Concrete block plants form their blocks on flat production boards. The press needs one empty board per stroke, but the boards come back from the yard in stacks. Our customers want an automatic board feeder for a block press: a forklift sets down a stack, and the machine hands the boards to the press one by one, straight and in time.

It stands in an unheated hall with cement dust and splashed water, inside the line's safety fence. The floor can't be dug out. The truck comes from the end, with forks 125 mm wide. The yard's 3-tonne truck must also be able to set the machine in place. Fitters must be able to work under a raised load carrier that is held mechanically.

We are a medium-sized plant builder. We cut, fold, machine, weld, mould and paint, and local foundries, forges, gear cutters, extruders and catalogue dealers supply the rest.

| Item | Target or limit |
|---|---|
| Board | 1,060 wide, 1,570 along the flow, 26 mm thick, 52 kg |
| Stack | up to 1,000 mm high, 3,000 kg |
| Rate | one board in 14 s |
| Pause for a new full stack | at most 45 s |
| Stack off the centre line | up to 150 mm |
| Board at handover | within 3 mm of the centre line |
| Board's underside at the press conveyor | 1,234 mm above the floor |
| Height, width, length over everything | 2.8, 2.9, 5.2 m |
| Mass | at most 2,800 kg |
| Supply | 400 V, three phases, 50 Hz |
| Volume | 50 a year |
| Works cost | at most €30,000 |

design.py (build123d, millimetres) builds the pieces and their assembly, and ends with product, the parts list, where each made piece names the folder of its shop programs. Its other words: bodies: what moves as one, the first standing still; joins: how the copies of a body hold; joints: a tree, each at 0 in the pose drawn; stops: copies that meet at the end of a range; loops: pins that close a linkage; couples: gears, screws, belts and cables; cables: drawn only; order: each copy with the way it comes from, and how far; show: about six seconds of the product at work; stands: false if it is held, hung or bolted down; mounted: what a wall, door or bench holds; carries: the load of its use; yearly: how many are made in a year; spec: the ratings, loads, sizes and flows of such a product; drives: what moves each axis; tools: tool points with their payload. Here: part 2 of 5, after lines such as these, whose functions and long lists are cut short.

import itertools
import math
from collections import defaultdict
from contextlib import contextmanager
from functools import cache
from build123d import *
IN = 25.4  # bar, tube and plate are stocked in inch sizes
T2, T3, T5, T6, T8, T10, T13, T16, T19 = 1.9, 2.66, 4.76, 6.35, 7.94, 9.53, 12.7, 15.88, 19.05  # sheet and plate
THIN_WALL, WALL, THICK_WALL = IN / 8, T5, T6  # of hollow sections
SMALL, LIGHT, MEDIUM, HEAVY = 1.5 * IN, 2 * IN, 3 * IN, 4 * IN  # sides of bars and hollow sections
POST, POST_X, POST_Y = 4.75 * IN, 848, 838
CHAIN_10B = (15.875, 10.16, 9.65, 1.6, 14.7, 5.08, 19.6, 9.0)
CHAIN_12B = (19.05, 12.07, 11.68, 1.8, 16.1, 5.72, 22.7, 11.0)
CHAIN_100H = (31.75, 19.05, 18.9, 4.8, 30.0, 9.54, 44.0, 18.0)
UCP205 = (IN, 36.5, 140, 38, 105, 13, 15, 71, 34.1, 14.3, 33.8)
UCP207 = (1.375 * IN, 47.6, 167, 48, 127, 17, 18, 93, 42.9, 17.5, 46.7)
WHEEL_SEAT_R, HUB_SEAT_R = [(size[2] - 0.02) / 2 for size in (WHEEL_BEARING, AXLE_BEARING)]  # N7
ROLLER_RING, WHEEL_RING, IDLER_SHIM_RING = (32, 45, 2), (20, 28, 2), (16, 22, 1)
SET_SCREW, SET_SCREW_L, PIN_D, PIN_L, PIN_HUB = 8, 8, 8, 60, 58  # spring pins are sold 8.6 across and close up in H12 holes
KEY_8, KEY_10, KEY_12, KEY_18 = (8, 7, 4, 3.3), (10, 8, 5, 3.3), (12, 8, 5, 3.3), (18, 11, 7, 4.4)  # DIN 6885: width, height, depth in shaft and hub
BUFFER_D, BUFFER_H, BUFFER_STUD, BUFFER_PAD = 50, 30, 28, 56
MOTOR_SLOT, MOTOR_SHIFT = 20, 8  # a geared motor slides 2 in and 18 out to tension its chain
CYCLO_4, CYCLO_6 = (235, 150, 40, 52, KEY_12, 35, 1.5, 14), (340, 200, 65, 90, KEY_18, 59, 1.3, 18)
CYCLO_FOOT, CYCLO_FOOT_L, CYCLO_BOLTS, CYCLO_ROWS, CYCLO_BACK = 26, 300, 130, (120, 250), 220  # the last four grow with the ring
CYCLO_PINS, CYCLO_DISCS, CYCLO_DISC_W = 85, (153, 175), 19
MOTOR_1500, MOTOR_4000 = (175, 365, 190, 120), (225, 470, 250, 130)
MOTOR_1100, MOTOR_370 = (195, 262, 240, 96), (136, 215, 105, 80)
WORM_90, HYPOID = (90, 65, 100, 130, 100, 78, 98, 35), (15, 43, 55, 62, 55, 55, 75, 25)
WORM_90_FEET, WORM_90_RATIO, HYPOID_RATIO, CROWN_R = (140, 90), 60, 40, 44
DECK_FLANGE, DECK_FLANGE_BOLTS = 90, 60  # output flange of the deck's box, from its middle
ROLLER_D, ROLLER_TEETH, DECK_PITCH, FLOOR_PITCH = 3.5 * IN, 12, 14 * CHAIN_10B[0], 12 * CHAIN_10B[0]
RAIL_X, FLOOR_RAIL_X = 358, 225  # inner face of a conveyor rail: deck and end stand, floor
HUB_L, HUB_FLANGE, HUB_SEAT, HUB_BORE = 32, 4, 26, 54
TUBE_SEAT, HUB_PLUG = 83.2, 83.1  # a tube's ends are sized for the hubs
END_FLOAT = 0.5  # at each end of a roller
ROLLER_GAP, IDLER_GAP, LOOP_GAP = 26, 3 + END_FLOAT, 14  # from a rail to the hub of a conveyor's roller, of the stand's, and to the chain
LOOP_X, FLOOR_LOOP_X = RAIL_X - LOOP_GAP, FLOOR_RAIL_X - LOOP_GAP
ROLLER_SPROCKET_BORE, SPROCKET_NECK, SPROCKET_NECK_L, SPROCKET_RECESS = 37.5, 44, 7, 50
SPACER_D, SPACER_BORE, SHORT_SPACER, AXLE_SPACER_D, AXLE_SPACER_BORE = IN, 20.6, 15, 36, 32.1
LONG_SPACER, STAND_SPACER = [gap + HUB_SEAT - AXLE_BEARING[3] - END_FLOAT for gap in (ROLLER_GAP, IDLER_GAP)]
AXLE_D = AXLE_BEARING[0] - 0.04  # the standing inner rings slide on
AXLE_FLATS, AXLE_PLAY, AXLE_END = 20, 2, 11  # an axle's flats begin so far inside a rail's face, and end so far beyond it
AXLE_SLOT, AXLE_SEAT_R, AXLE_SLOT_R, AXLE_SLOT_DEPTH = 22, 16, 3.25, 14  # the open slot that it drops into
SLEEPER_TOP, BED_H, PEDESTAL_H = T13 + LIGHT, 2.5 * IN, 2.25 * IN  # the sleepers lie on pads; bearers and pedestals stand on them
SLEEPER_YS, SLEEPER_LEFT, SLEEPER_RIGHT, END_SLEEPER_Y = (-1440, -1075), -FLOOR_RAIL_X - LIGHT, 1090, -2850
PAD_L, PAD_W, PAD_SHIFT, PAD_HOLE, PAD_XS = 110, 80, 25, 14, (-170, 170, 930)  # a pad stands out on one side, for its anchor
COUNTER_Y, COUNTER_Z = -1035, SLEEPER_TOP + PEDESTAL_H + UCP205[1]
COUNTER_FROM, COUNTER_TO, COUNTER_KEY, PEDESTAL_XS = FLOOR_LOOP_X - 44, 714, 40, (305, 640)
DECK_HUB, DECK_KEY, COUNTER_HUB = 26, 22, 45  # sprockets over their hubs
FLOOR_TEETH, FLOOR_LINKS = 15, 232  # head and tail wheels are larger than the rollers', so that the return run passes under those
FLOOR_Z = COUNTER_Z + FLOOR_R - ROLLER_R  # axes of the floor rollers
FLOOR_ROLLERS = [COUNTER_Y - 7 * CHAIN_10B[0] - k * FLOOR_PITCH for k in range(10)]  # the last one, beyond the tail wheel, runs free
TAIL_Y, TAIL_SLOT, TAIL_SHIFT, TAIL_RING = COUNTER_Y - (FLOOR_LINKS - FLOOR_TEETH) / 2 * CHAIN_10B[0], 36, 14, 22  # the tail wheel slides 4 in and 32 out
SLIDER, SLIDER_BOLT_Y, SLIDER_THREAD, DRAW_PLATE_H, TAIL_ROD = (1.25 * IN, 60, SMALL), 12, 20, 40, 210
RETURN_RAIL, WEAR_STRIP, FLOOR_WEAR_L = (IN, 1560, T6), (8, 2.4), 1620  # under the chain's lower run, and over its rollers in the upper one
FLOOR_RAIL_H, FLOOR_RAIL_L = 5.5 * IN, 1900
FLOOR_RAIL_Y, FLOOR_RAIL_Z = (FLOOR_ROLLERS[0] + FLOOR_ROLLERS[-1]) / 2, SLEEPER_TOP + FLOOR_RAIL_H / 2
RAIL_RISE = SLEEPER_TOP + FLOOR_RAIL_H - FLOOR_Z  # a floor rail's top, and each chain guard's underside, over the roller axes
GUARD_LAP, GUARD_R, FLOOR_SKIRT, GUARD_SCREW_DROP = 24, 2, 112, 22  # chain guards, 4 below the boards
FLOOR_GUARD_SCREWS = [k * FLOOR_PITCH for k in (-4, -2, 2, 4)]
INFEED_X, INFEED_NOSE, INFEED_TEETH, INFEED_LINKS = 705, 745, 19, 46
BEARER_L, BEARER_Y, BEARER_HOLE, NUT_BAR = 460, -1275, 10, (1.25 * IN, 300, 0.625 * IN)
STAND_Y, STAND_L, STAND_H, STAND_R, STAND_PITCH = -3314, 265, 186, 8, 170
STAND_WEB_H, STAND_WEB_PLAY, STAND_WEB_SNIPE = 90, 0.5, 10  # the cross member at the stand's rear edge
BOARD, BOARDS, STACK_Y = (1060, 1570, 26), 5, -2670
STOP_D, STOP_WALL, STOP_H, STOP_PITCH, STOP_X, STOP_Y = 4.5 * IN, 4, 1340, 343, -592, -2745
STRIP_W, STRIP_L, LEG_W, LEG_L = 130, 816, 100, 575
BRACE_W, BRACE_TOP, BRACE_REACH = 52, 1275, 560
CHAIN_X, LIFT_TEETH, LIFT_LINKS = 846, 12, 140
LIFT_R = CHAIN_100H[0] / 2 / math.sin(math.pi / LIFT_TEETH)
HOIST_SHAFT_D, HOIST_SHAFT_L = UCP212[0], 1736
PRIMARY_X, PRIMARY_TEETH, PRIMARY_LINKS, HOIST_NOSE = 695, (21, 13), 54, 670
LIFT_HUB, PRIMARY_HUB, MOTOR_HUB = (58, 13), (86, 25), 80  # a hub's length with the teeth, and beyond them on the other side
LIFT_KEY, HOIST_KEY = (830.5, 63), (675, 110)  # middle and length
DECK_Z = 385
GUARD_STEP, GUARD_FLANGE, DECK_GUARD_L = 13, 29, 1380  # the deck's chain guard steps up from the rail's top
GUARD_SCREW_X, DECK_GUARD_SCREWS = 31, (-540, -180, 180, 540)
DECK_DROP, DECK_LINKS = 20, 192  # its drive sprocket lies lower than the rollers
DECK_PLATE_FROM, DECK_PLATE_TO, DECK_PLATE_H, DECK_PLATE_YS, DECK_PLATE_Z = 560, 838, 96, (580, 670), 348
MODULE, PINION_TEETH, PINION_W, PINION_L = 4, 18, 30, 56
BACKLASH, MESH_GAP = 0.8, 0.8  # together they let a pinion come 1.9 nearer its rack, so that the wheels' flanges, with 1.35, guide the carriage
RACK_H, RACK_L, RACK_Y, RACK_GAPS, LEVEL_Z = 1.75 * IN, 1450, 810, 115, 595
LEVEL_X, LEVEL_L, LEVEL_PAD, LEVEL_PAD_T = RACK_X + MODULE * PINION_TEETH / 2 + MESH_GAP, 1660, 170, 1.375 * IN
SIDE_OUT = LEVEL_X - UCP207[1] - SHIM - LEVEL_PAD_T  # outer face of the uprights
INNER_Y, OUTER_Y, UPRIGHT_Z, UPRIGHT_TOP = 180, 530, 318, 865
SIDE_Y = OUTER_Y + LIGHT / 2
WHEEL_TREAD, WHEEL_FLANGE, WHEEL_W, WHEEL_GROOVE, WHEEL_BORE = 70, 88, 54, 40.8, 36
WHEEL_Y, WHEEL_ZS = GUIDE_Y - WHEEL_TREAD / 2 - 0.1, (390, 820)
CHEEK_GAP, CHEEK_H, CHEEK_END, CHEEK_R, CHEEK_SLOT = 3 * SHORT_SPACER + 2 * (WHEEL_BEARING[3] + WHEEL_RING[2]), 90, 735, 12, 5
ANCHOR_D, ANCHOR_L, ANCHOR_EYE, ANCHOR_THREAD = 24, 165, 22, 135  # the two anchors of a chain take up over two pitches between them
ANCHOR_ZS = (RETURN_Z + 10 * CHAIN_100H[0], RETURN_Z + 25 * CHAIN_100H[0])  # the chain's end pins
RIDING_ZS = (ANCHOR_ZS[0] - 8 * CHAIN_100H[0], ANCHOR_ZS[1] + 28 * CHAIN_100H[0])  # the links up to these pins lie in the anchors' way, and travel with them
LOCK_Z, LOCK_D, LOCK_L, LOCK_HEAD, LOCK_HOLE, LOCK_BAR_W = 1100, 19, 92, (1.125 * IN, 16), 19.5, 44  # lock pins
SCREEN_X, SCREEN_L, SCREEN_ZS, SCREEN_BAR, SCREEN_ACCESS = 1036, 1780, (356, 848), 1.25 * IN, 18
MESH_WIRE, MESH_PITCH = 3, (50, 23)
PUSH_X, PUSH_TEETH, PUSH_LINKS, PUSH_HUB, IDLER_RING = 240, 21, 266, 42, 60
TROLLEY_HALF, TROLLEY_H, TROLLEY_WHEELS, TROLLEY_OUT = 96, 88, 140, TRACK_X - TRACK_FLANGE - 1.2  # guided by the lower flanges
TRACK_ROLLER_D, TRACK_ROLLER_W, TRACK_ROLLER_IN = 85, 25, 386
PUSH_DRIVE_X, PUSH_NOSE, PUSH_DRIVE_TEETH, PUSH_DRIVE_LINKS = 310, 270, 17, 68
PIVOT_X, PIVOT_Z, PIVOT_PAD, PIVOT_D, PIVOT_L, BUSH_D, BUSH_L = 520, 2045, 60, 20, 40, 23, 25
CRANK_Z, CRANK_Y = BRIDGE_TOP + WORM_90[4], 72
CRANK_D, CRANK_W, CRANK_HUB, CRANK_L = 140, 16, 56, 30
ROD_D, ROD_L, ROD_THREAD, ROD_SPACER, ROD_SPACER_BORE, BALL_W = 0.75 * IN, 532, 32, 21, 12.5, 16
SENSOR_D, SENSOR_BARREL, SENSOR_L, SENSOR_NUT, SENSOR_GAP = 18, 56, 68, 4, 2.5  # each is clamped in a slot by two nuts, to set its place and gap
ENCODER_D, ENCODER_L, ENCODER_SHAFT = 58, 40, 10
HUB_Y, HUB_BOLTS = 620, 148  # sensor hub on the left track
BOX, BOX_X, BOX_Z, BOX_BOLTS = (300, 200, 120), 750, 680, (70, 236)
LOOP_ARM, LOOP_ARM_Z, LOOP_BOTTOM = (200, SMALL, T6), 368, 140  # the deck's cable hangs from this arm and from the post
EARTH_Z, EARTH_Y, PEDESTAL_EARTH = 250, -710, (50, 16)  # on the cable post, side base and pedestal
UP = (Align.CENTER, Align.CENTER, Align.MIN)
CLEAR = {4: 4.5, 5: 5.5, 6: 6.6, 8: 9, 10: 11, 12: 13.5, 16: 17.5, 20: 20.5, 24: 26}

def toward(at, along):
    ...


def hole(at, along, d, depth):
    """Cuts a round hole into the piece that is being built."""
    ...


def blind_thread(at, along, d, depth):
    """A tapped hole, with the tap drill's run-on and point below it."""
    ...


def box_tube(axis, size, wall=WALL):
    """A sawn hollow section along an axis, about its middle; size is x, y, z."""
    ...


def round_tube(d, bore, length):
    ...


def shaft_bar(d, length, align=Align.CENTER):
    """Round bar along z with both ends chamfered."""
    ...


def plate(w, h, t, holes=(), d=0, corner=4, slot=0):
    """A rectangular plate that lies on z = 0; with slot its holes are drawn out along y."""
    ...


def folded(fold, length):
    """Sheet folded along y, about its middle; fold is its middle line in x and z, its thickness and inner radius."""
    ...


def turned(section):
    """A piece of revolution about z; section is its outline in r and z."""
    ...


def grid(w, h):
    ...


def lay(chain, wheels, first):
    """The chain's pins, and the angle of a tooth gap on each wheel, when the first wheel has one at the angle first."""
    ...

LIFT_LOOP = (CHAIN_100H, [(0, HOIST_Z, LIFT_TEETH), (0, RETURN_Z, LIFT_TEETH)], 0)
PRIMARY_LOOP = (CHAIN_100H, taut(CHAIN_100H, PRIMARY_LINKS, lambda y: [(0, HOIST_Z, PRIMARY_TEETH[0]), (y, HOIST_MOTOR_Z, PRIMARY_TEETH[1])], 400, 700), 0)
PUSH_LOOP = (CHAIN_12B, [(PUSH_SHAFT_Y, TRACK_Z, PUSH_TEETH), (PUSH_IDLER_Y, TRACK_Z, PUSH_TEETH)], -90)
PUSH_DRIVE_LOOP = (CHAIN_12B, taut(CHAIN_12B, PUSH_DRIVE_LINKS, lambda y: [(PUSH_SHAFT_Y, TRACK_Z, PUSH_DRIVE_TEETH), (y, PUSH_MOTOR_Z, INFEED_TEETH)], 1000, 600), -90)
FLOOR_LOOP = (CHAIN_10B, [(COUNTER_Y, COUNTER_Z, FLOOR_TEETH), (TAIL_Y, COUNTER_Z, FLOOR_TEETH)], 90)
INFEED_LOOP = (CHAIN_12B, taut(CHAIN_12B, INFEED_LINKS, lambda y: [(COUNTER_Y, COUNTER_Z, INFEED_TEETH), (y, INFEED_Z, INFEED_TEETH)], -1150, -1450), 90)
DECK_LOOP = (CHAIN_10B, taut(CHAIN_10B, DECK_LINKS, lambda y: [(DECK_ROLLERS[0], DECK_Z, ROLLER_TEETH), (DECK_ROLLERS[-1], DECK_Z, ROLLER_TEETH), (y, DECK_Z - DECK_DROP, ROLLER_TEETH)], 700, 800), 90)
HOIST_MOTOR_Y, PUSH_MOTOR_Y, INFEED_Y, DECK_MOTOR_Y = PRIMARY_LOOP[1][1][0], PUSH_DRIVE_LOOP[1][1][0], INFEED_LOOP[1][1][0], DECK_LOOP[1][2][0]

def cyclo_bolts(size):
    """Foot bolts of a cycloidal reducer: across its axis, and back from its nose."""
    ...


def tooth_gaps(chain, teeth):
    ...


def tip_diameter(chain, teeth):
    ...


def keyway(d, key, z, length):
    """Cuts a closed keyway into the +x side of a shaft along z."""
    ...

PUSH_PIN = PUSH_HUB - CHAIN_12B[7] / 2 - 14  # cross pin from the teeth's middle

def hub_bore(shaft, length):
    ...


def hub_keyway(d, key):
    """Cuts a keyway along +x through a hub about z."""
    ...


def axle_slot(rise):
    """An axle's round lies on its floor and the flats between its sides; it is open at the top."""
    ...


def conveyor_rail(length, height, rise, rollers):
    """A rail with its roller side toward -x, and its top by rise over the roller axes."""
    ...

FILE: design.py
def make_cheek():
    with BuildPart() as cheek:
        with BuildSketch() as outline:
            with Locations(((SIDE_Y + CHEEK_END) / 2 - WHEEL_Y, 0)):
                Rectangle(CHEEK_END - SIDE_Y, CHEEK_H)
            fillet(outline.vertices().group_by(Axis.X)[-1], CHEEK_R)
            SlotCenterToCenter(CHEEK_SLOT, CLEAR[20], mode=Mode.SUBTRACT)  # to set the wheel against its rail
        extrude(amount=T8 / 2, both=True)
    return cheek.part


WHEEL_OUTSIDE = [(WHEEL_FLANGE / 2 - 1, WHEEL_W / 2), (WHEEL_FLANGE / 2, WHEEL_W / 2 - 1), (WHEEL_FLANGE / 2, WHEEL_GROOVE / 2), (WHEEL_TREAD / 2, WHEEL_GROOVE / 2)]
WHEEL_INSIDE = [(WHEEL_SEAT_R + 1, WHEEL_W / 2), (WHEEL_SEAT_R, WHEEL_W / 2 - 1), (WHEEL_SEAT_R, SHORT_SPACER / 2), (WHEEL_BORE / 2, SHORT_SPACER / 2)]


def make_guide_wheel():
    half = WHEEL_INSIDE[::-1] + WHEEL_OUTSIDE
    return turned(half + [(r, -z) for r, z in half[::-1]])


def make_short_spacer():
    return round_tube(SPACER_D, SPACER_BORE, SHORT_SPACER)


def make_lock_bar():
    return plate(CHEEK_GAP + 2 * T8, LOCK_BAR_W, T13)  # under a pair of lower cheeks; it lands on a lock pin


def make_level_pad():
    with BuildPart() as pad:
        Box(LEVEL_PAD, SMALL + IN / 4, LEVEL_PAD_T, align=UP)
        for x in (-1, 1):  # M16, UCP207
            hole((x * UCP207[4] / 2, 0, LEVEL_PAD_T), (0, 0, -1), 16, LEVEL_PAD_T)
    return pad.part


PINION_PIN = (PINION_L + PINION_W) / 2
LEVEL_PIN_Y = RACK_Y + PINION_W / 2 - PINION_PIN


def make_level_shaft():
    with BuildPart() as shaft:
        add(shaft_bar(UCP207[0], LEVEL_L))
        for z in (-1, 1):
            hole((UCP207[0] / 2, 0, z * LEVEL_PIN_Y), (-1, 0, 0), PIN_D, UCP207[0])
    return shaft.part


PINION_TIP = MODULE * (PINION_TEETH + 2) / 2
PINION_OUTSIDE = [(PIN_HUB / 2 - 1, PINION_L), (PIN_HUB / 2, PINION_L - 1), (PIN_HUB / 2, PINION_W + 1), (PIN_HUB / 2 + 1, PINION_W), (PINION_TIP, PINION_W), (PINION_TIP, 0)]
PINION_BORE = hub_bore(UCP207[0], PINION_L)


def make_pinion():
    pitch, pressure = MODULE * PINION_TEETH / 2, math.radians(20)
    base, root = pitch * math.cos(pressure), pitch - 1.25 * MODULE

    def flank(r, side):
        roll = math.acos(min(base / r, 1))
        half = (math.pi * MODULE - BACKLASH) / 4 / pitch + math.tan(pressure) - pressure - math.tan(roll) + roll
        return r * math.cos(half), side * r * math.sin(half)

    radii = [base + (PINION_TIP - base) * k / 4 for k in range(5)]
    with BuildSketch() as tooth:
        with BuildLine():
            for side in (-1, 1):
                Spline(*[flank(r, side) for r in radii])
            Polyline(flank(base, -1), flank(root - 1, -1), flank(root - 1, 1), flank(base, 1))
            ThreePointArc(flank(PINION_TIP, -1), (PINION_TIP, 0), flank(PINION_TIP, 1))
        make_face()
    with BuildPart() as pinion:
        add(turned([(root if r == PINION_TIP else r, z) for r, z in PINION_OUTSIDE] + PINION_BORE[::-1]))
        with BuildSketch() as teeth:
            Circle(root)
            with PolarLocations(0, PINION_TEETH):
                add(tooth.sketch)
            fillet([corner for corner in teeth.vertices() if abs(Vector(corner).length - root) < 0.01], 0.5 * MODULE)
            Circle(root - 1, mode=Mode.SUBTRACT)
        extrude(amount=PINION_W)
        hole((PIN_HUB / 2, 0, PINION_PIN), (-1, 0, 0), PIN_D, PIN_HUB)
    return pinion.part


def make_deck_motor_plate():
    y, z = DECK_MOTOR_Y + MOTOR_SHIFT, DECK_Z - DECK_DROP
    with BuildPart() as mount:
        with BuildSketch():
            with Locations(((DECK_PLATE_FROM + DECK_PLATE_TO) / 2 - y, 0)):
                RectangleRounded(DECK_PLATE_TO - DECK_PLATE_FROM, DECK_PLATE_H, 6)
            SlotCenterToCenter(MOTOR_SLOT, HYPOID[7] + 10, mode=Mode.SUBTRACT)
            with Locations(*grid(DECK_FLANGE_BOLTS, DECK_FLANGE_BOLTS)):
                SlotCenterToCenter(MOTOR_SLOT, CLEAR[8], mode=Mode.SUBTRACT)
            with Locations(*[(bolt - y, DECK_PLATE_Z - z) for bolt in DECK_PLATE_YS]):
                Circle(CLEAR[12] / 2, mode=Mode.SUBTRACT)
        extrude(amount=T13)
    return mount.part


LOOP_ARM_X = RAIL_X + LIGHT + T13 + LOOP_ARM[0] / 2
LOOP_CLIP_X = LOOP_ARM_X + LOOP_ARM[0] / 2 - 20


def make_cable_arm():
    return plate(*LOOP_ARM, [(LOOP_CLIP_X - CLIP_REACH - LOOP_ARM_X, 0)], 5)  # M5, cable clip


STANDOFF_L = SCREEN_X - SCREEN_BAR / 2 - SIDE_OUT - T13
SCREEN_H = SCREEN_ZS[1] - SCREEN_ZS[0] + SCREEN_BAR


def make_standoff():
    with BuildPart() as standoff:
        Cylinder(SCREEN_BAR / 2, STANDOFF_L, align=UP)
        blind_thread((0, 0, STANDOFF_L), (0, 0, -1), 10, 24)
    return standoff.part


def screen_bar(length):
    """A mitred bar of a guard's frame along x, its long side toward +y."""
    with BuildPart() as bar:
        add(box_tube("X", (length, SCREEN_BAR, SCREEN_BAR), THIN_WALL))
        with Locations(*[(x * length / 2, -SCREEN_BAR / 2) for x in (-1, 1)]):
            Box(SCREEN_BAR * math.sqrt(2), SCREEN_BAR * math.sqrt(2), 2 * SCREEN_BAR, rotation=(0, 0, 45), mode=Mode.SUBTRACT)
    return bar.part


def make_screen_rail():
    with BuildPart() as rail:
        add(screen_bar(SCREEN_L))
        for x in (-1, 1):
            hole((x * OUTER_Y, 0, SCREEN_BAR / 2), (0, 0, -1), SCREEN_ACCESS, THIN_WALL)  # the screw bears on the inner wall
            hole((x * OUTER_Y, 0, SCREEN_BAR / 2), (0, 0, -1), CLEAR[10], SCREEN_BAR)
    return rail.part


def make_screen_end():
    return screen_bar(SCREEN_H)


# Rollers

def roller_half(rail_x, gap):
    """From a roller's middle to a hub's face."""
    return rail_x - gap - ROLLER_RING[2] / 2


def roller_tube(end):
    half = end - HUB_FLANGE
    with BuildPart() as tube:
        add(round_tube(ROLLER_D, ROLLER_D - 2 * THIN_WALL, 2 * half))
        for z in (-1, 1):
            hole((0, 0, z * half), (0, 0, -z), TUBE_SEAT, HUB_L)
    return tube.part


def make_deck_roller_tube():
    return roller_tube(roller_half(RAIL_X, ROLLER_GAP))


def make_floor_roller_tube():
    return roller_tube(roller_half(FLOOR_RAIL_X, ROLLER_GAP))


def make_stand_roller_tube():
    return roller_tube(roller_half(RAIL_X, IDLER_GAP))


HUB_RIM = ROLLER_D / 2 - 1
HUB_OUTSIDE = [(HUB_PLUG / 2 - 1, -HUB_L), (HUB_PLUG / 2, 1 - HUB_L), (HUB_PLUG / 2, -HUB_FLANGE), (HUB_RIM, -HUB_FLANGE), (HUB_RIM, 0)]
HUB_INSIDE = [(HUB_SEAT_R + 1, 0), (HUB_SEAT_R, -1), (HUB_SEAT_R, -HUB_SEAT), (HUB_BORE / 2, -HUB_SEAT), (HUB_BORE / 2, -HUB_L)]


def make_roller_hub():
    return turned(HUB_OUTSIDE + HUB_INSIDE)


def roller_axle(rail_x):
    """The shoulders of its flats keep it between the rails. Under the rated stack it slopes 10 minutes at the bearings."""
    with BuildPart() as axle:
        add(shaft_bar(AXLE_D, 2 * (rail_x + AXLE_END)))
        with Locations(*[(x * (AXLE_FLATS + AXLE_D) / 2, 0, z * (rail_x + AXLE_END)) for x in (-1, 1) for z in (-1, 1)]):
            Box(AXLE_D, AXLE_D, 2 * (AXLE_END + AXLE_PLAY), mode=Mode.SUBTRACT)
    return axle.part


def make_deck_axle():
    return roller_axle(RAIL_X)


def make_floor_axle():
    return roller_axle(FLOOR_RAIL_X)


def make_stand_axle():
    return roller_axle(RAIL_X)


def make_long_spacer():
    return round_tube(AXLE_SPACER_D, AXLE_SPACER_BORE, LONG_SPACER)


def make_stand_spacer():
    return round_tube(AXLE_SPACER_D, AXLE_SPACER_BORE, STAND_SPACER)


SPIGOT_END, SPIGOT_R = LOOP_GAP - LONG_SPACER - END_FLOAT, HUB_SEAT_R + 0.04  # pressed into the hub, up to the bearing's outer ring
ROLLER_TIP, NECK_ZS = tip_diameter(CHAIN_10B, ROLLER_TEETH) / 2, (-CHAIN_10B[7] / 2 - SPROCKET_NECK_L, -CHAIN_10B[7] / 2)
ROLLER_SPROCKET_OUTSIDE = [(SPIGOT_R - 0.6, SPIGOT_END), (SPIGOT_R, SPIGOT_END + 1.5), (SPIGOT_R, NECK_ZS[1]), (ROLLER_TIP, NECK_ZS[1]), (ROLLER_TIP, CHAIN_10B[7] / 2)]
ROLLER_SPROCKET_INSIDE = [(SPROCKET_RECESS / 2, SPIGOT_END), (SPROCKET_RECESS / 2, SPIGOT_END + 2), (ROLLER_SPROCKET_BORE / 2, SPIGOT_END + 2), (ROLLER_SPROCKET_BORE / 2, CHAIN_10B[7] / 2)]


def make_roller_sprocket():
    with BuildPart() as wheel:
        add(turned(ROLLER_SPROCKET_OUTSIDE + ROLLER_SPROCKET_INSIDE[::-1]))
        with Locations((0, 0, sum(NECK_ZS) / 2)):
            add(round_tube(2 * ROLLER_TIP, SPROCKET_NECK, SPROCKET_NECK_L), mode=Mode.SUBTRACT)  # room for the chain's side plates
        extrude(tooth_gaps(CHAIN_10B, ROLLER_TEETH), amount=CHAIN_10B[7] / 2, both=True, mode=Mode.SUBTRACT)
    return wheel.part


# A chain guard lies on its rail, covers the chain and the axles' slots, and carries the strip that holds the chain down on the sprockets
FLOOR_GUARD_FOLD = ([(-GUARD_LAP, T2 / 2), (LIGHT + T2 / 2, T2 / 2), (LIGHT + T2 / 2, -FLOOR_SKIRT)], T2, GUARD_R)
DECK_GUARD_FOLD = ([(-GUARD_LAP, GUARD_STEP + T2 / 2), (AXLE_SLOT_DEPTH, GUARD_STEP + T2 / 2), (AXLE_SLOT_DEPTH, T2 / 2), (AXLE_SLOT_DEPTH + GUARD_FLANGE, T2 / 2)], T2, GUARD_R)


def make_floor_guard():
    with BuildPart() as guard:
        add(folded(FLOOR_GUARD_FOLD, FLOOR_RAIL_L))
        for y in FLOOR_GUARD_SCREWS:
            hole((LIGHT, y, -GUARD_SCREW_DROP), (1, 0, 0), CLEAR[6], T2)
    return guard.part


def make_deck_guard():
    with BuildPart() as guard:
        add(folded(DECK_GUARD_FOLD, DECK_GUARD_L))
        for y in DECK_GUARD_SCREWS:
            hole((GUARD_SCREW_X, y, 0), (0, 0, 1), CLEAR[6], T2)
    return guard.part


# Floor conveyor, end stand and backstop

def make_floor_rail():
    return conveyor_rail(FLOOR_RAIL_L, FLOOR_RAIL_H, RAIL_RISE, FLOOR_ROLLERS)


def make_floor_drive_rail():
    with BuildPart() as rail:
        add(make_floor_rail())
        for y in FLOOR_GUARD_SCREWS:  # M6
            hole((LIGHT / 2, y, FLOOR_RAIL_H / 2 - GUARD_SCREW_DROP), (-1, 0, 0), 6, THICK_WALL)
        with BuildSketch(Plane.YZ.offset(-LIGHT / 2)):
            with Locations((TAIL_Y - TAIL_SHIFT - FLOOR_RAIL_Y, COUNTER_Z - FLOOR_RAIL_Z)):  # for the tail wheel's bolt
                SlotCenterToCenter(TAIL_SLOT, CLEAR[16])
        extrude(amount=THICK_WALL, mode=Mode.SUBTRACT)
    return rail.part


SLIDER_X = FLOOR_RAIL_X + THICK_WALL + SLIDER[0] / 2


def make_slider():
    with BuildPart() as slider:  # the tail wheel's nut, inside the rail
        Box(*SLIDER)
        hole((-SLIDER[0] / 2, SLIDER_BOLT_Y, 0), (1, 0, 0), 16, SLIDER[0])  # M16
        blind_thread((0, -SLIDER[1] / 2, 0), (0, 1, 0), 12, SLIDER_THREAD)  # M12, take-up rod
    return slider.part


def make_draw_plate():
    return plate(LIGHT, DRAW_PLATE_H, T10, [(SLIDER_X - FLOOR_RAIL_X - LIGHT / 2, 0)], CLEAR[12])  # across the rail's end


def make_return_rail():
    with BuildPart() as rail:
        Box(*RETURN_RAIL)
    return rail.part


def make_sleeper():
    return box_tube("X", (SLEEPER_RIGHT - SLEEPER_LEFT, LIGHT, LIGHT))


def make_end_sleeper():
    return box_tube("X", (-2 * SLEEPER_LEFT, LIGHT, LIGHT))


def make_floor_pad():
    return plate(PAD_W, PAD_L, T13, [(0, PAD_L / 2 - PAD_SHIFT)], PAD_HOLE)  # M12 floor anchor


BEARER_SLOTS = [INFEED_Y - MOTOR_SHIFT + y * CYCLO_BOLTS - BEARER_Y for y in (-1, 1)]


def make_bearer():
    with BuildPart() as bearer:
        add(box_tube("Y", (LIGHT, BEARER_L, BED_H)))
        with BuildSketch(Plane.XY.offset(BED_H / 2)):
            with Locations(*[(0, y) for y in BEARER_SLOTS]):
                SlotCenterToCenter(MOTOR_SLOT, CLEAR[12], rotation=90)
        extrude(amount=-WALL, mode=Mode.SUBTRACT)
        for y in BEARER_SLOTS:
            hole((LIGHT / 2, y, 0), (-1, 0, 0), BEARER_HOLE, WALL)
    return bearer.part


def make_nut_bar():
    return plate(*NUT_BAR, [(0, y * CYCLO_BOLTS) for y in (-1, 1)], 12, 0)  # M12; slides inside a bearer


def make_pedestal():
    with BuildPart() as pedestal:
        Box(UCP205[2], SMALL, PEDESTAL_H, align=UP)
        for x in (-1, 1):  # M10, UCP205
            blind_thread((x * UCP205[4] / 2, 0, PEDESTAL_H), (0, 0, -1), 10, 22)
        blind_thread((PEDESTAL_EARTH[0], -SMALL / 2, PEDESTAL_EARTH[1]), (0, 1, 0), 6, 12)  # M6, earth screw
    return pedestal.part


COUNTER_KEY_XS = (FLOOR_LOOP_X - 18, INFEED_X - 17)


def make_countershaft():
    with BuildPart() as shaft:
        add(shaft_bar(UCP205[0], COUNTER_TO - COUNTER_FROM, Align.MIN))
        for x in COUNTER_KEY_XS:
            keyway(UCP205[0], KEY_8, x - COUNTER_FROM, COUNTER_KEY)
    return shaft.part


STAND_FOLD = ([(-RAIL_X - T6 / 2, STAND_H), (-RAIL_X - T6 / 2, T6 / 2), (RAIL_X + T6 / 2, T6 / 2), (RAIL_X + T6 / 2, STAND_H)], T6, STAND_R)


def make_stand():
    slot = axle_slot(STAND_H - FLOOR_Z)
    with BuildPart() as stand:
        add(folded(STAND_FOLD, STAND_L))
        with BuildSketch(Plane.YZ):
            with Locations(*[(y * STAND_PITCH / 2, FLOOR_Z) for y in (-1, 1)]):
                add(slot)
        extrude(amount=2 * RAIL_X, both=True, mode=Mode.SUBTRACT)
        for x in (-1, 1):  # M12 floor anchors
            hole((x * RAIL_X / 2, STAND_L / 4, T6), (0, 0, -1), PAD_HOLE, T6)
    return stand.part


def make_stand_web():
    with BuildPart() as web:
        with BuildSketch() as outline:
            Rectangle(2 * (RAIL_X - STAND_WEB_PLAY), STAND_WEB_H, align=(Align.CENTER, Align.MIN))
            chamfer(outline.vertices().group_by(Axis.Y)[0], STAND_WEB_SNIPE)  # clear of the stand's bends
        extrude(amount=T10)
    return web.part


def make_stop_tube():
    return round_tube(STOP_D, STOP_D - 2 * STOP_WALL, STOP_H - 2 * T8)


def make_top_strip():
    return plate(STRIP_W, STRIP_L, T8)


def make_base_strip():
    return plate(STRIP_W, STRIP_L, T8, [(0, k * STOP_PITCH / 2) for k in range(-2, 3)], PAD_HOLE)  # anchors, and a vent under each tube


def make_stop_leg():
    return plate(LEG_L, LEG_W, T8, [(0, LEG_W / 4)], PAD_HOLE, 0)


def make_stop_brace():
    rise = BRACE_TOP - T8
    with BuildPart() as brace:
        with BuildSketch():
            Polygon((0, rise), (-BRACE_REACH, 0), (BRACE_W - BRACE_REACH, 0), (0, rise * (1 - BRACE_W / BRACE_REACH)), align=None)
        extrude(amount=T13 / 2, both=True)
    return brace.part


# Standard parts

HEXAGONS = {6: (10, 4, 5.2), 8: (13, 5.3, 6.8), 10: (16, 6.4, 8.4), 12: (18, 7.5, 10.8), 16: (24, 10, 14.8), 20: (30, 12.5, 18), 24: (36, 15, 21.5)}  # across flats, head, nut
LOCK_NUTS = {10: 11.4, 12: 14.4, 16: 19.6, 20: 24}  # height over the nylon ring
WASHERS = {5: (5.3, 10, 1), 6: (6.4, 12, 1.6), 8: (8.4, 16, 1.6), 10: (10.5, 20, 2), 12: (13, 24, 2.5), 16: (17, 30, 3), 24: (25, 44, 4)}


def hexagon(flats, height):
    with BuildPart() as block:
        with BuildSketch():
            RegularPolygon(flats / 2, 6, major_radius=False)
        extrude(amount=height)
    return block.part


def socket(flats, z, depth):
    with Locations((0, 0, z - depth)):
        add(hexagon(flats, depth), mode=Mode.SUBTRACT)


def shank(d, length):
    return turned([(0, 0), (0, -length), (d / 2 - 0.6, -length), (d / 2, 0.6 - length), (d / 2, 0)])


@cache
def hex_bolt(d, length):
    with BuildPart() as bolt:
        add(hexagon(*HEXAGONS[d][:2]))
        add(shank(d, length))
    return bolt.part


@cache
def socket_screw(d, length, head, height, key):
    with BuildPart() as screw:
        Cylinder(head / 2, height, align=UP)
        add(shank(d, length))
        socket(key, height, 0.55 * height)
    return screw.part


@cache
def make_button_screw():
    with BuildPart() as screw:
        add(turned([(0, 0), (5.25, 0), (5.25, 0.5), (4.75, 1.3), (3.7, 2.4), (2.4, 3.3), (0, 3.3)]))
        add(shank(6, 10))
        socket(4, 3.3, 2.1)
    return screw.part


@cache
def make_set_screw():
    with BuildPart() as screw:
        add(shank(SET_SCREW, SET_SCREW_L))
        socket(4, 0, 3.9)
    return screw.part


@cache
def shoulder_screw(d, length, thread, thread_length, head, height, key):
    """ISO 7379; the shoulder's end lies on z = 0."""
    with BuildPart() as screw:
        add(turned([(0, 0), (d / 2 - 0.02, 0), (d / 2 - 0.02, length), (head / 2, length), (head / 2, length + height), (0, length + height)]))
        add(shank(thread, thread_length))
        socket(key, length + height, 0.6 * height)
    return screw.part


@cache
def nut(d, height=0):
    with BuildPart() as block:
        add(hexagon(HEXAGONS[d][0], height or HEXAGONS[d][2]))
        hole((0, 0, 0), (0, 0, 1), d, 2 * d)
    return block.part


@cache
def lock_nut(d):
    flats, _, height = HEXAGONS[d]
    with BuildPart() as block:
        add(nut(d))
        add(turned([(d / 2, height), (0.47 * flats, height), (0.4 * flats, LOCK_NUTS[d]), (d / 2, LOCK_NUTS[d])]))
    return block.part


@cache
def washer(d):
    bore, outside, t = WASHERS[d]
    return turned([(bore / 2, 0), (outside / 2, 0), (outside / 2, t), (bore / 2, t)])


@cache
def parallel_key(key, length):
    with BuildPart() as bar:
        with BuildSketch():
            SlotOverall(length, key[0])
        extrude(amount=key[1])
    return bar.part


@cache
def make_spring_pin():
    with BuildPart() as pin:
        add(round_tube(PIN_D, 5, PIN_L))
        Box(PIN_D, 1.2, PIN_L, align=(Align.MIN, Align.CENTER, Align.CENTER), mode=Mode.SUBTRACT)
    return pin.part


@cache
def shim_ring(size):
    return round_tube(size[1], size[0] + 0.1, size[2])


def ball_row(size, play, mode):
    """A bearing's balls, drawn as one ring"""
    bore, _, d, width, ball = size
    with Locations((0, 0, width / 2)):
        Torus((bore + d) / 4, ball / 2 + play, mode=mode)


@cache
def bearing_inner(size):
    bore, rim, _, width, _ = size
    with BuildPart() as ring:
        add(turned([(bore / 2, 0), (rim / 2, 0), (rim / 2, width), (bore / 2, width)]))
        ball_row(size, 0.05, Mode.SUBTRACT)
    return ring.part


@cache
def bearing_outer(size):
    _, rim, d, width, _ = size
    r, seal = rim / 2 + 0.05, 0.44 * d
    with BuildPart() as ring:
        add(turned([(r, 0.3), (seal, 0.3), (seal, 0), (d / 2, 0), (d / 2, width), (seal, width), (seal, width - 0.3), (r, width - 0.3)]))
        ball_row(size, 0, Mode.ADD)
    return ring.part


@cache
def pillow_block(size):
    """Housing with the insert's outer ring: the shaft lies along z, the foot toward -y."""
    _, height, length, width, bolts, slot, foot, top, _, _, rim = size
    r = top - height
    with BuildPart() as housing:
        with BuildSketch(Plane.XZ.offset(height)):
            RectangleRounded(length, width, 0.3 * width)
            with Locations((-bolts / 2, 0), (bolts / 2, 0)):
                SlotOverall(1.25 * slot, slot, mode=Mode.SUBTRACT)
        extrude(amount=-foot)
        with BuildSketch():
            Circle(r)
            Polygon((-1.08 * r, foot / 2 - height), (1.08 * r, foot / 2 - height), (r, 0), (-r, 0), align=None)
        extrude(amount=0.275 * width, both=True)
        with Locations(Rot(0, 0, 40) * Rot(-90, 0, 0)):
            Cylinder(3.5, r + 6, align=UP)  # grease nipple
        Cylinder(rim / 2 + 0.05, 2 * width, mode=Mode.SUBTRACT)
    return housing.part


def locking_ring(bore, rim, short, long):
    """Inner ring of an insert bearing, with a tapped hole toward +y in its long end."""
    with BuildPart() as ring:
        add(turned([(bore / 2, -short), (rim / 2, -short), (rim / 2, long), (bore / 2, long)]))
        hole((0, 0, long - 5), (0, 1, 0), SET_SCREW, rim)
    return ring.part


@cache
def pillow_ring(size):
    return locking_ring(size[0], size[10], size[9], size[8] - size[9])

@cache
def sprocket(chain, teeth, bore, hub, length, key=None, pin=0, back=0):
    """Teeth about z = 0, hub toward +z and by back toward -z; keyway and cross pin along x, set screw along +y."""
    t, tip, side = chain[7], tip_diameter(chain, teeth) / 2, 0.1 * chain[0]
    with BuildPart() as wheel:
        add(turned([(bore / 2, -t / 2), (tip - chain[0] / 2, -t / 2), (tip, side - t / 2), (tip, t / 2 - side), (tip - chain[0] / 2, t / 2), (hub / 2, t / 2), (hub / 2, length - t / 2), (bore / 2, length - t / 2)]))
        extrude(tooth_gaps(chain, teeth), amount=t / 2, both=True, mode=Mode.SUBTRACT)
        if back:
            with Locations((0, 0, -(t + back) / 2)):
                add(round_tube(hub, bore, back))
        if key:
            hub_keyway(bore, key)
            hole((0, 0, length / 2), (0, 1, 0), SET_SCREW, hub)
        if pin:
            hole((hub / 2, 0, pin), (-1, 0, 0), PIN_D, hub)
    return wheel.part


CHAIN_NAMES = {CHAIN_10B: "10B", CHAIN_12B: "12B", CHAIN_100H: "100H"}
CHAINS = {"Hoist chain": PRIMARY_LOOP, "Pusher drive chain": PUSH_DRIVE_LOOP, "Pusher chain": PUSH_LOOP,
          "Deck chain": DECK_LOOP, "Infeed chain": INFEED_LOOP, "Floor chain": FLOOR_LOOP}
SPROCKETS = {
    "Hoist sprocket": (CHAIN_100H, PRIMARY_TEETH[0], HOIST_SHAFT_D, 100, PRIMARY_HUB[0], KEY_18, 0, PRIMARY_HUB[1]),
    "Hoist motor sprocket": (CHAIN_100H, PRIMARY_TEETH[1], CYCLO_6[2], 94, MOTOR_HUB, KEY_18),
    "Lift sprocket": (CHAIN_100H, LIFT_TEETH, HOIST_SHAFT_D, 86, LIFT_HUB[0], KEY_18, 0, LIFT_HUB[1]),
    "Pusher sprocket": (CHAIN_12B, PUSH_TEETH, UCP207[0], PIN_HUB, PUSH_HUB, None, PUSH_PIN),
    "Pusher drive sprocket": (CHAIN_12B, PUSH_DRIVE_TEETH, UCP207[0], PIN_HUB, PUSH_HUB, None, PUSH_PIN),
    "Motor sprocket": (CHAIN_12B, INFEED_TEETH, CYCLO_4[2], 70, PUSH_HUB, KEY_12),
    "Countershaft sprocket": (CHAIN_12B, INFEED_TEETH, UCP205[0], 56, COUNTER_HUB, KEY_8),
    "Floor sprocket": (CHAIN_10B, FLOOR_TEETH, UCP205[0], 52, COUNTER_HUB, KEY_8),
    "Deck sprocket": (CHAIN_10B, ROLLER_TEETH, HYPOID[7], 44, DECK_HUB, KEY_8),
}
KEYS = {"Lift key": (KEY_18, LIFT_KEY[1]), "Hoist key": (KEY_18, HOIST_KEY[1]), "Countershaft key": (KEY_8, COUNTER_KEY)}
IDLER_RIM, TAIL_RIM = 32, 26  # inner rings of the lift's idlers and of the floor chain's tail wheel


def roller_chain(loop, has=lambda link: True, ends=()):
    """A chain with its first wheel at the origin and its width about z = 0; has picks the links by their middles, and ends are pins for anchors."""
    (pitch, roller, inside, t, height, pin, width, _), wheels, _ = loop

    def plates(z):
        with BuildSketch(Plane.XY.offset(z), Plane.XY.offset(-z - t)) as sides:
            SlotCenterToCenter(pitch, height)
        return sides.sketch

    with BuildPart() as inner:
        extrude(plates(inside / 2), amount=t)
        with Locations((-pitch / 2, 0), (pitch / 2, 0)):
            Cylinder(roller / 2, inside)
    with BuildPart() as outer:
        extrude(plates(inside / 2 + t), amount=t)
        with Locations((-pitch / 2, 0), (pitch / 2, 0)):
            Cylinder(pin / 2, width)
        Box(2 * pitch + height, height, inside + 2 * t, mode=Mode.SUBTRACT)
    with BuildPart() as end_pin:
        Cylinder(pin / 2, inside + 2 * t)
    origin, pins = Vector(wheels[0][:2]), lay(*loop)[0]
    solids = [end_pin.part.solid().moved(Location(Vector(end) - origin)) for end in ends]
    for k, (p, q) in enumerate(zip(pins, pins[1:] + pins[:1])):
        if has((p + q) / 2):
            place = Location((p + q) / 2 - origin, (0, 0, math.degrees(math.atan2(q.Y - p.Y, q.X - p.X))))
            solids += [solid.moved(place) for solid in (outer if k % 2 else inner).part.solids()]
    return Part(Compound(solids).wrapped)


# A lift chain is one open length. It is drawn as the part that lies on the sprockets and its two ends, which ride with
# the carriage; each of the three is rigid, so an end runs straight on where the chain turns round a sprocket

def in_front_run(link, zs):
    return link.X < 0 and min(zs) < link.Y < max(zs)


def make_lift_chain():
    return roller_chain(LIFT_LOOP, lambda link: not in_front_run(link, RIDING_ZS))


def chain_end(k):
    return roller_chain(LIFT_LOOP, lambda link: in_front_run(link, (ANCHOR_ZS[k], RIDING_ZS[k])), [(-LIFT_R, ANCHOR_ZS[k])])


def make_lower_chain_end():
    return chain_end(0)


def make_upper_chain_end():
    return chain_end(1)


@cache
def make_anchor():
    """The end bolt of a 100H chain: its eye lies in a connecting link, on the pin along x, and its stud points along +z."""
    _, _, inside, t, height, pin, _, _ = CHAIN_100H
    with BuildPart() as anchor:
        with BuildSketch(Plane.YZ):
            Circle(height / 2)
            Rectangle(height, ANCHOR_EYE, align=(Align.CENTER, Align.MIN))
            Circle(pin / 2 + 0.02, mode=Mode.SUBTRACT)
        extrude(amount=inside / 2 + t - 0.15, both=True)
        with Locations(toward((0, 0, ANCHOR_EYE), (0, 0, -1))):
            add(shank(ANCHOR_D, ANCHOR_L - ANCHOR_EYE))
    return anchor.part


def wear_strip(length):
    with BuildPart() as strip:
        Box(WEAR_STRIP[0], length, WEAR_STRIP[1], align=(Align.CENTER, Align.CENTER, Align.MAX))
    return strip.part


@cache
def attachment(chain, tab):
    """One bent plate of a K2 link: the chain runs along x, the tab faces +y and points to +z."""
    # It is the link's own outer plate, riveted on its two pins, and is drawn beside the plain link
    pitch, _, _, t, height, pin, width, _ = chain
    rise, across, d = tab
    with BuildPart() as link:
        with BuildSketch(Plane.XY.offset(width / 2)):
            SlotCenterToCenter(pitch, height)
            Rectangle(pitch + height, rise, align=(Align.CENTER, Align.MIN))
        extrude(amount=t)
        with Locations((0, rise, width / 2)):
            Box(pitch + height, t, across + 1.2 * d - width / 2, align=(Align.CENTER, Align.MAX, Align.MIN))
        for x in (-1, 1):
            with Locations((x * pitch / 2, 0, width / 2 + t)):
                Cylinder(pin / 2, 0.4, align=UP)  # the pin's riveted end
            hole((x * pitch / 2, rise, across), (0, -1, 0), CLEAR[d], t)
    return link.part


def make_bush():
    with BuildPart() as bush:  # sold oversize; it takes its size from the eye
        Cylinder(BUSH_D / 2, BUSH_L, align=UP)
        chamfer(bush.edges().filter_by(GeomType.CIRCLE), 1, math.tan(math.radians(20)), reference=bush.faces().filter_by(GeomType.CYLINDER)[0])
        Cylinder(PIVOT_D / 2, 3 * BUSH_L, mode=Mode.SUBTRACT)
        chamfer(bush.edges().filter_by(GeomType.CIRCLE).filter_by(lambda edge: abs(edge.radius - PIVOT_D / 2) < 0.01), 0.3)
        with Locations((0, -BUSH_D / 2, 0)):
            Box(0.1 + 0.008 * BUSH_D, BUSH_D, 3 * BUSH_L, mode=Mode.SUBTRACT)  # the joint
    return bush.part


@cache
def make_buffer():
    with BuildPart() as buffer:
        Cylinder(BUFFER_D / 2, BUFFER_H, align=UP)
        add(shank(10, BUFFER_STUD))
    return buffer.part


@cache
def make_track_roller():
    return turned([(20.05, 0), (TRACK_ROLLER_D / 2 - 1, 0), (TRACK_ROLLER_D / 2, 1), (TRACK_ROLLER_D / 2, TRACK_ROLLER_W - 1), (TRACK_ROLLER_D / 2 - 1, TRACK_ROLLER_W), (20.05, TRACK_ROLLER_W)])


@cache
def make_track_roller_hub():
    return turned([(8, TROLLEY_OUT - TRACK_ROLLER_IN), (20, TROLLEY_OUT - TRACK_ROLLER_IN), (20, TRACK_ROLLER_W), (8, TRACK_ROLLER_W)])


@cache
def make_rod_end():
    with BuildPart() as end:  # M12; the eye's axis is z, the stud points along +x
        Cylinder(16, 12)
        Sphere(11.15, mode=Mode.SUBTRACT)
        with Locations(toward((14, 0, 0), (1, 0, 0))):
            Cylinder(6, 40, align=UP)
    return end.part


@cache
def make_rod_end_ball():
    with BuildPart() as ball:
        Sphere(11.1)
        Cylinder(12, BALL_W, mode=Mode.INTERSECT)
        Cylinder(6, BALL_W, mode=Mode.SUBTRACT)
    return ball.part


@cache
def make_mesh():
    w, h = SCREEN_L - 2 * SCREEN_BAR, SCREEN_H - 2 * SCREEN_BAR
    with BuildPart() as upright:
        Cylinder(MESH_WIRE / 2, h, rotation=(90, 0, 0))
    with BuildPart() as level:
        Cylinder(MESH_WIRE / 2, w, rotation=(0, 90, 0))
    wires = [upright.part.solid().moved(place) for place in GridLocations(MESH_PITCH[0], 0, int(w / MESH_PITCH[0]), 1).local_locations]
    wires += [level.part.solid().moved(Pos(0, 0, MESH_WIRE) * place) for place in GridLocations(0, MESH_PITCH[1], 1, int(h / MESH_PITCH[1])).local_locations]
    return Part(Compound(wires).wrapped)


def make_board():
    return plate(*BOARD, corner=6)


# Geared motors. A motor stands on its flange and runs along +z; its terminal box faces +x.

ROTOR_SHAFT = 24


def terminal(size):
    """Middle of a motor's terminal box, the way that its gland faces, and the distance to the gland's mouth."""
    return Vector(size[0] / 2 + 24, 0, 0.17 * size[1] + size[3] / 2 - 12), Vector(0, 0, -1) if size is MOTOR_370 else Vector(0, 1, 0), size[3] / 2 + 22


@cache
def motor_housing(size):
    body, length, flange, box = size
    r, front, back, (middle, way, mouth) = body / 2, 0.13 * length, 0.68 * length, terminal(size)
    with BuildPart() as housing:
        add(turned([(0, 0), (flange / 2, 0), (flange / 2, 14), (min(0.7 * r, flange / 2 - 4), 18), (0.94 * r, front - 6), (0.94 * r, front), (0.84 * r, front), (0.84 * r, back + 20), (0, back + 20)]))
        with BuildSketch(Plane.XY.offset(front)):
            with PolarLocations(0.9 * r, 32):
                Rectangle(0.16 * r, 3.5)  # cooling fins
        extrude(amount=back - front)
        with BuildSketch(Plane.YZ.offset(0.7 * r)):
            with Locations((0, middle.Z)):
                RectangleRounded(box, box, 12)
        extrude(amount=0.3 * r + 44)
        extrude(housing.faces().sort_by(Axis.X)[-1], amount=8, taper=40)  # its lid
        with Locations(toward(middle, way)):
            Cylinder(12, mouth, align=UP)  # gland
        with BuildSketch(Plane.XY.offset(14)):
            with PolarLocations(0.44 * flange, 4, start_angle=45):
                RegularPolygon(0.04 * flange, 6)  # flange bolts
        extrude(amount=0.03 * flange)
        with Locations((0, -0.9 * r, (front + back) / 2)):
            Box(0.42 * r, 0.2 * r, 0.55 * (back - front))  # rating plate
        with Locations(middle):
            Box(32, box - 16, box - 16, mode=Mode.SUBTRACT)
            with Locations(way * (-box / 4)):
                Box(32, box / 4, box / 4)  # terminal board
        hole(middle, way, 13, mouth)
        hole((0, 0, front), (0, 0, 1), 0.5 * body + 1, back - front)  # the stator's bore
        hole((0, 0, 0), (0, 0, 1), ROTOR_SHAFT + 0.1, length)
    return housing.part


@cache
def motor_cowl(size):
    r, length = size[0] / 2, size[1]
    with BuildPart() as cowl:
        with Locations((0, 0, 0.68 * length)):
            Cylinder(r, 0.32 * length, align=UP)
        fillet(cowl.edges().group_by(Axis.Z)[-1], 0.2 * r)
        offset(amount=-2, openings=cowl.faces().sort_by(Axis.Z)[0])
        with BuildSketch(Plane.XY.offset(length)):
            with Locations(*[place for place in GridLocations(0.17 * r, 0.17 * r, 9, 9).local_locations if place.position.length < 0.71 * r]):
                Rectangle(0.12 * r, 0.12 * r)  # air grille
        extrude(amount=-2, mode=Mode.SUBTRACT)
    return cowl.part


def motor_rotor(size, reach):
    body, length = size[:2]
    fan = length - 40
    with BuildPart() as rotor:
        with Locations((0, 0, -reach)):
            Cylinder(ROTOR_SHAFT / 2, reach + fan + 24, align=UP)
        with Locations((0, 0, 0.13 * length + 1)):
            Cylinder(body / 4, 0.55 * length - 2, align=UP)
        with Locations((0, 0, fan)):
            with PolarLocations(0.19 * body, 7):
                Box(0.38 * body, 3, 22, align=UP)
    return rotor.part


BRAKE_Z, BRAKE_D, BRAKE_DISC = 0.68 * MOTOR_4000[1] + 20, 190, (162, 12)  # between the hoist motor's end shield and its fan


def make_brake():
    d, t = BRAKE_DISC
    with BuildPart() as brake:  # armature plate and magnet, on three posts
        with Locations((0, 0, BRAKE_Z + t + 0.3)):
            Cylinder(BRAKE_D / 2, 10, align=UP)
        with Locations((0, 0, BRAKE_Z + t + 10.8)):
            Cylinder(BRAKE_D / 2, 42, align=UP)
        with Locations((0, 0, BRAKE_Z)):
            with PolarLocations((BRAKE_D + d) / 4, 3):
                Cylinder(6, 70, align=UP)
        hole((0, 0, BRAKE_Z), (0, 0, 1), 2 * ROTOR_SHAFT, 70)
    return brake.part


def make_brake_disc():
    d, t = BRAKE_DISC
    return turned([(r, BRAKE_Z + z) for r, z in ((ROTOR_SHAFT / 2, 0.15), (d / 2, 0.15), (d / 2, t + 0.15), (20, t + 0.15), (20, 30), (ROTOR_SHAFT / 2, 30))])


def make_encoder():
    with BuildPart() as encoder:  # on the hoist motor's cowl; its hollow shaft sits on the rotor's end
        with Locations((0, 0, MOTOR_4000[1])):
            Cylinder(ENCODER_D / 2, ENCODER_L, align=UP)
        hole((0, 0, MOTOR_4000[1]), (0, 0, 1), ENCODER_SHAFT + 0.1, ENCODER_L / 2 + 1)
        hole((0, ENCODER_D / 2, MOTOR_4000[1] + ENCODER_L - 10), (0, -1, 0), 6.4, 12)  # the lead's socket
    return encoder.part


@cache
def cyclo_case(size):
    """The nose lies on z = 0, the motor face toward +z, the foot toward +y."""
    ring, height, shaft, _, _, ratio, _, bolt = size
    k = ring / CYCLO_4[0]
    with BuildPart() as case:
        add(turned([(k * r, k * z) for r, z in [(0, 0), (38, 0), (38, 12), (54, 14), (58, 100), (98, 122), (117.5, 130), (117.5, 152), (98, 152), (98, 196), (117.5, 196), (117.5, 214), (100, CYCLO_BACK), (0, CYCLO_BACK)]]))
        with BuildSketch(Plane.XZ.offset(-height)):
            with Locations((0, 185 * k)):
                RectangleRounded(CYCLO_FOOT_L * k, 180 * k, 10)
            with Locations(*cyclo_bolts(size)):
                Circle(bolt / 2, mode=Mode.SUBTRACT)
        extrude(amount=CYCLO_FOOT)
        with BuildSketch(Plane.XY.offset(84 * k)):  # pedestal
            Polygon((-52 * k, 0), (52 * k, 0), (105 * k, height - CYCLO_FOOT), (105 * k, height), (-105 * k, height), (-105 * k, height - CYCLO_FOOT), align=None)
        extrude(amount=44 * k)
        with BuildSketch(Plane.YZ.offset(89 * k), Plane.YZ.offset(-103 * k)):  # ribs
            Polygon((height - CYCLO_FOOT - 42 * k, 126 * k), (height - CYCLO_FOOT, 126 * k), (height - CYCLO_FOOT, 225 * k), (height - CYCLO_FOOT - 30 * k, 170 * k), align=None)
        extrude(amount=14 * k)
        with Locations((54 * k, -8 * k, 58 * k)):
            Box(14 * k, 46 * k, 70 * k)  # rating plate
        with Locations(toward((40 * k, 32 * k, 58 * k), (1, 0, 0))):
            Cylinder(11 * k, 22 * k, align=UP)  # oil sight glass
        with Locations((0, 0, 152 * k)):
            with PolarLocations(105 * k, 6):
                Box(20 * k, 22 * k, 44 * k, align=UP)  # ribs between the flanges
        with Locations((0, 0, 121 * k)):
            with PolarLocations(108 * k, 6):
                Cylinder(7 * k, 106 * k - 8, align=UP)  # tie bolts
        hole((0, 0, 0), (0, 0, 1), shaft + 0.1, 120 * k)
        hole((0, 0, 120 * k), (0, 0, 1), 2 * CYCLO_PINS * k + 2, 82 * k)
        hole((0, 0, 200 * k), (0, 0, 1), ROTOR_SHAFT + 0.1, 30 * k)
        with Locations((0, 0, 150 * k)):
            with PolarLocations(CYCLO_PINS * k, ratio + 1):
                Cylinder(3.5, 52 * k, align=UP)  # ring pins
    return case.part


def shaft_key(d, key, z, length):
    with Locations(Plane((d / 2 - key[2], 0, z), x_dir=(0, 0, 1), z_dir=(1, 0, 0)).location):
        add(parallel_key(key, length))


@cache
def cyclo_output(size):
    ring, _, shaft, length, key = size[:5]
    k = ring / CYCLO_4[0]
    with BuildPart() as output:
        add(turned([(0, -length), (shaft / 2 - 1, -length), (shaft / 2, 1 - length), (shaft / 2, 120 * k + 0.2), (70 * k, 120 * k + 0.2), (70 * k, 148 * k), (0, 148 * k)]))
        shaft_key(shaft, key, -length / 2 - 2, length - 14)
        with Locations((0, 0, 148 * k)):
            with PolarLocations(54 * k, 6):
                Cylinder(9 * k, 48 * k, align=UP)  # drive pins
    return output.part


@cache
def cyclo_rotor(size, motor):
    k = size[0] / CYCLO_4[0]
    with BuildPart() as rotor:
        add(motor_rotor(motor, (CYCLO_BACK - 148) * k - 0.5))
        for side, z in zip((1, -1), CYCLO_DISCS):
            with Locations((side * size[6], 0, (z - CYCLO_BACK) * k)):
                Cylinder(30 * k, CYCLO_DISC_W * k, align=UP)  # eccentric with its roller bearing
        if motor is MOTOR_4000:
            Cylinder(ENCODER_SHAFT / 2, motor[1] + ENCODER_L / 2, align=UP)
    return rotor.part


@cache
def cyclo_disc(size):
    k, pins, throw = size[0] / CYCLO_4[0], size[5] + 1, size[6]
    r, rim = CYCLO_PINS * k, []
    for step in range(8 * size[5]):
        t = step * math.pi / 4 / size[5]
        lean = t + math.atan2(math.sin((1 - pins) * t), r / throw / pins - math.cos((1 - pins) * t))
        rim.append((r * math.cos(t) - 3.9 * math.cos(lean) - throw * math.cos(pins * t), r * math.sin(t) - 3.9 * math.sin(lean) - throw * math.sin(pins * t)))
    with BuildPart() as disc:
        with BuildSketch():
            with BuildLine():
                Spline(*rim, periodic=True)
            make_face()
            Circle(30 * k + 0.05, mode=Mode.SUBTRACT)
            with PolarLocations(54 * k, 6):
                Circle(9 * k + throw + 0.3, mode=Mode.SUBTRACT)
        extrude(amount=CYCLO_DISC_W * k)
    return disc.part


def gear_case(size, motor, wheel_r):
    """The output lies along z, the motor's shaft along y at +x, the motor face toward +y."""
    apart, half, back, front, bottom, top, face, shaft = size
    with BuildPart() as case:
        with BuildSketch():
            with Locations(((front - back) / 2, (top - bottom) / 2)):
                RectangleRounded(front + back, top + bottom, 6)
        extrude(amount=half, both=True)
        Cylinder(top - 3, 2 * half + 10)  # bearing covers
        with Locations(toward((apart, top, 0), (0, 1, 0))):
            Cylinder(front - apart, face - top, align=UP)
        with Locations(toward((apart, face - 10, 0), (0, 1, 0))):
            Cylinder(motor[2] / 2, 10, align=UP)
        Cylinder(wheel_r + 2, half, mode=Mode.SUBTRACT)
        Cylinder(shaft / 2 + 0.05, 4 * half, mode=Mode.SUBTRACT)
        hole((apart, face, 0), (0, -1, 0), ROTOR_SHAFT + 0.1, face + bottom - 12)
    return case.part


WORM_R = 0.22 * WORM_90[0]


def make_aligner_case():
    apart, half, back, front, bottom, top = WORM_90[:6]
    with BuildPart() as case:
        add(gear_case(WORM_90, MOTOR_1100, apart - WORM_R))
        for level in (half - 4, -half):
            with BuildSketch(Plane.XY.offset(level)):  # the sides are sunk round the covers
                with Locations(((front - back) / 2, (top - bottom) / 2)):
                    RectangleRounded(front + back - 16, top + bottom - 16, 24)
                Circle(top - 3, mode=Mode.SUBTRACT)
            extrude(amount=4, mode=Mode.SUBTRACT)
        with BuildSketch():
            with PolarLocations(top - 2, 8, start_angle=22.5):
                RegularPolygon(7, 6)  # cover bolts
            Circle(apart - WORM_R + 3, mode=Mode.SUBTRACT)
        extrude(amount=half + 5, both=True)
        hole((apart, apart / 2 + 1, 0), (0, -1, 0), 2 * WORM_R + 6, apart + 2)  # room for the worm
        for x, z in grid(*WORM_90_FEET):  # M12
            hole((x, -bottom, z), (0, 1, 0), 12, 24)
            hole((front, x + (top - bottom) / 2, z), (-1, 0, 0), 12, 12)  # for standing it on end
        for x, y in ((-84, 62), (-84, -84), (114, 62), (114, -84)):
            hole((x, y, -half), (0, 0, 1), 13, 2 * half)  # spare fixing holes
    return case.part


def make_aligner_rotor():
    with BuildPart() as rotor:
        add(motor_rotor(MOTOR_1100, WORM_90[6] + WORM_90[4] - 13))
        with Locations((0, 0, -WORM_90[6])):
            Cylinder(WORM_R, WORM_90[0])  # the worm
    return rotor.part


def make_aligner_output():
    with BuildPart() as output:
        Cylinder(WORM_90[7] / 2, 2 * (CRANK_Y + CRANK_L))
        Cylinder(WORM_90[0] - WORM_R - 0.5, WORM_90[1] - 0.4)
        for z in (-1, 1):
            shaft_key(WORM_90[7], KEY_10, z * (CRANK_Y + CRANK_L / 2), CRANK_L - 2)
    return output.part


DECK_CASE_X = RAIL_X + LIGHT + T13 + DECK_FLANGE


def make_deck_case():
    with BuildPart() as case:  # its motor lies nearly level with its output, between the boards and the beams' undersides
        add(gear_case(HYPOID, MOTOR_370, CROWN_R))
        with Locations((0, 0, HYPOID[1] + 5)):
            Cylinder(32, DECK_FLANGE - HYPOID[1] - 5, align=UP)
        with Locations((0, 0, DECK_FLANGE - 16)):
            add(plate(90, 90, 16, grid(DECK_FLANGE_BOLTS, DECK_FLANGE_BOLTS), 8, 10))  # M8
        hole((0, 0, 0), (0, 0, 1), HYPOID[7] + 0.1, DECK_FLANGE)
    return case.part


def make_deck_rotor():
    return motor_rotor(MOTOR_370, HYPOID[6] - HYPOID[7] / 2 - 4)  # its end is the hypoid pinion


def make_deck_output():
    start, end = -HYPOID[1] - 5, DECK_CASE_X - LOOP_X + 7
    with BuildPart() as output:
        with Locations((0, 0, start)):
            Cylinder(HYPOID[7] / 2, end - start, align=UP)
        with Locations((0, 0, 0.2 - HYPOID[1] / 2)):
            Cylinder(CROWN_R, (HYPOID[1] - ROTOR_SHAFT) / 2 - 0.7, align=UP)  # the crown wheel
        shaft_key(HYPOID[7], KEY_8, DECK_CASE_X - LOOP_X - 9, DECK_KEY)
    return output.part


# Electrics

@cache
def make_sensor():
    """M18 x 1 barrel with its face on z = 0."""
    with BuildPart() as barrel:
        add(turned([(0, 0), (SENSOR_D / 2, 0), (SENSOR_D / 2, SENSOR_BARREL), (5, SENSOR_BARREL), (5, SENSOR_L), (0, SENSOR_L)]))
        hole((0, 0, SENSOR_L), (0, 0, -1), 5.4, 10)  # the lead's socket
    return barrel.part


@cache
def make_sensor_nut():
    with BuildPart() as thin:
        add(hexagon(24, SENSOR_NUT))
        hole((0, 0, 0), (0, 0, 1), SENSOR_D, SENSOR_NUT)
    return thin.part


HUB_PORTS = range(-54, 55, 18)


def make_sensor_hub():
    with BuildPart() as hub:  # six M12 sockets and the trunk's outlet
        add(plate(HUB_BOLTS + 18, 34, 8, [(x * HUB_BOLTS / 2, 0) for x in (-1, 1)], CLEAR[5]))
        Box(HUB_BOLTS - 16, 34, 24, align=UP)
        for x in HUB_PORTS:
            with Locations((x, 0, 24)):
                Cylinder(7, 14, align=UP)
            hole((x, 0, 38), (0, 0, -1), 8.4, 12)
    return hub.part


GLANDS = [(x, 88, 20) for x in (-120, -80, -40, 0, 40, 80, 120)] + [(x, 40, 12) for x in range(-126, 127, 36)]  # along, out from the back, thread
PLUG_Y, PLUG_W = 0, 35
PLUGS = {"Power plug": (34, 112, 2, 12), "Signal plug": (88, 86, 4, 10)}  # out from the back, length, rows, pins in a row: sizes 24 B and 16 B, which cannot be swapped


def make_terminal_box():
    """The back lies on z = 0, the glands' side toward +y."""
    w, h, d = BOX
    with BuildPart() as box:
        add(plate(w, h, d, corner=8))
        with Locations((POST_X - BOX_X, 0, 0)):
            add(plate(BOX_BOLTS[0] + 26, BOX_BOLTS[1] + 24, T10, grid(*BOX_BOLTS), CLEAR[6]))
        with Locations((0, 0, T10)):
            add(plate(w - 12, h - 12, d - T10, corner=4), mode=Mode.SUBTRACT)
        for x, z, thread in GLANDS:
            hole((x, h / 2, z), (0, -1, 0), thread, 6)
        for z, length, _, _ in PLUGS.values():
            with Locations((w / 2 - 3, PLUG_Y, z)):
                Box(6, length, PLUG_W, mode=Mode.SUBTRACT)
    return box.part
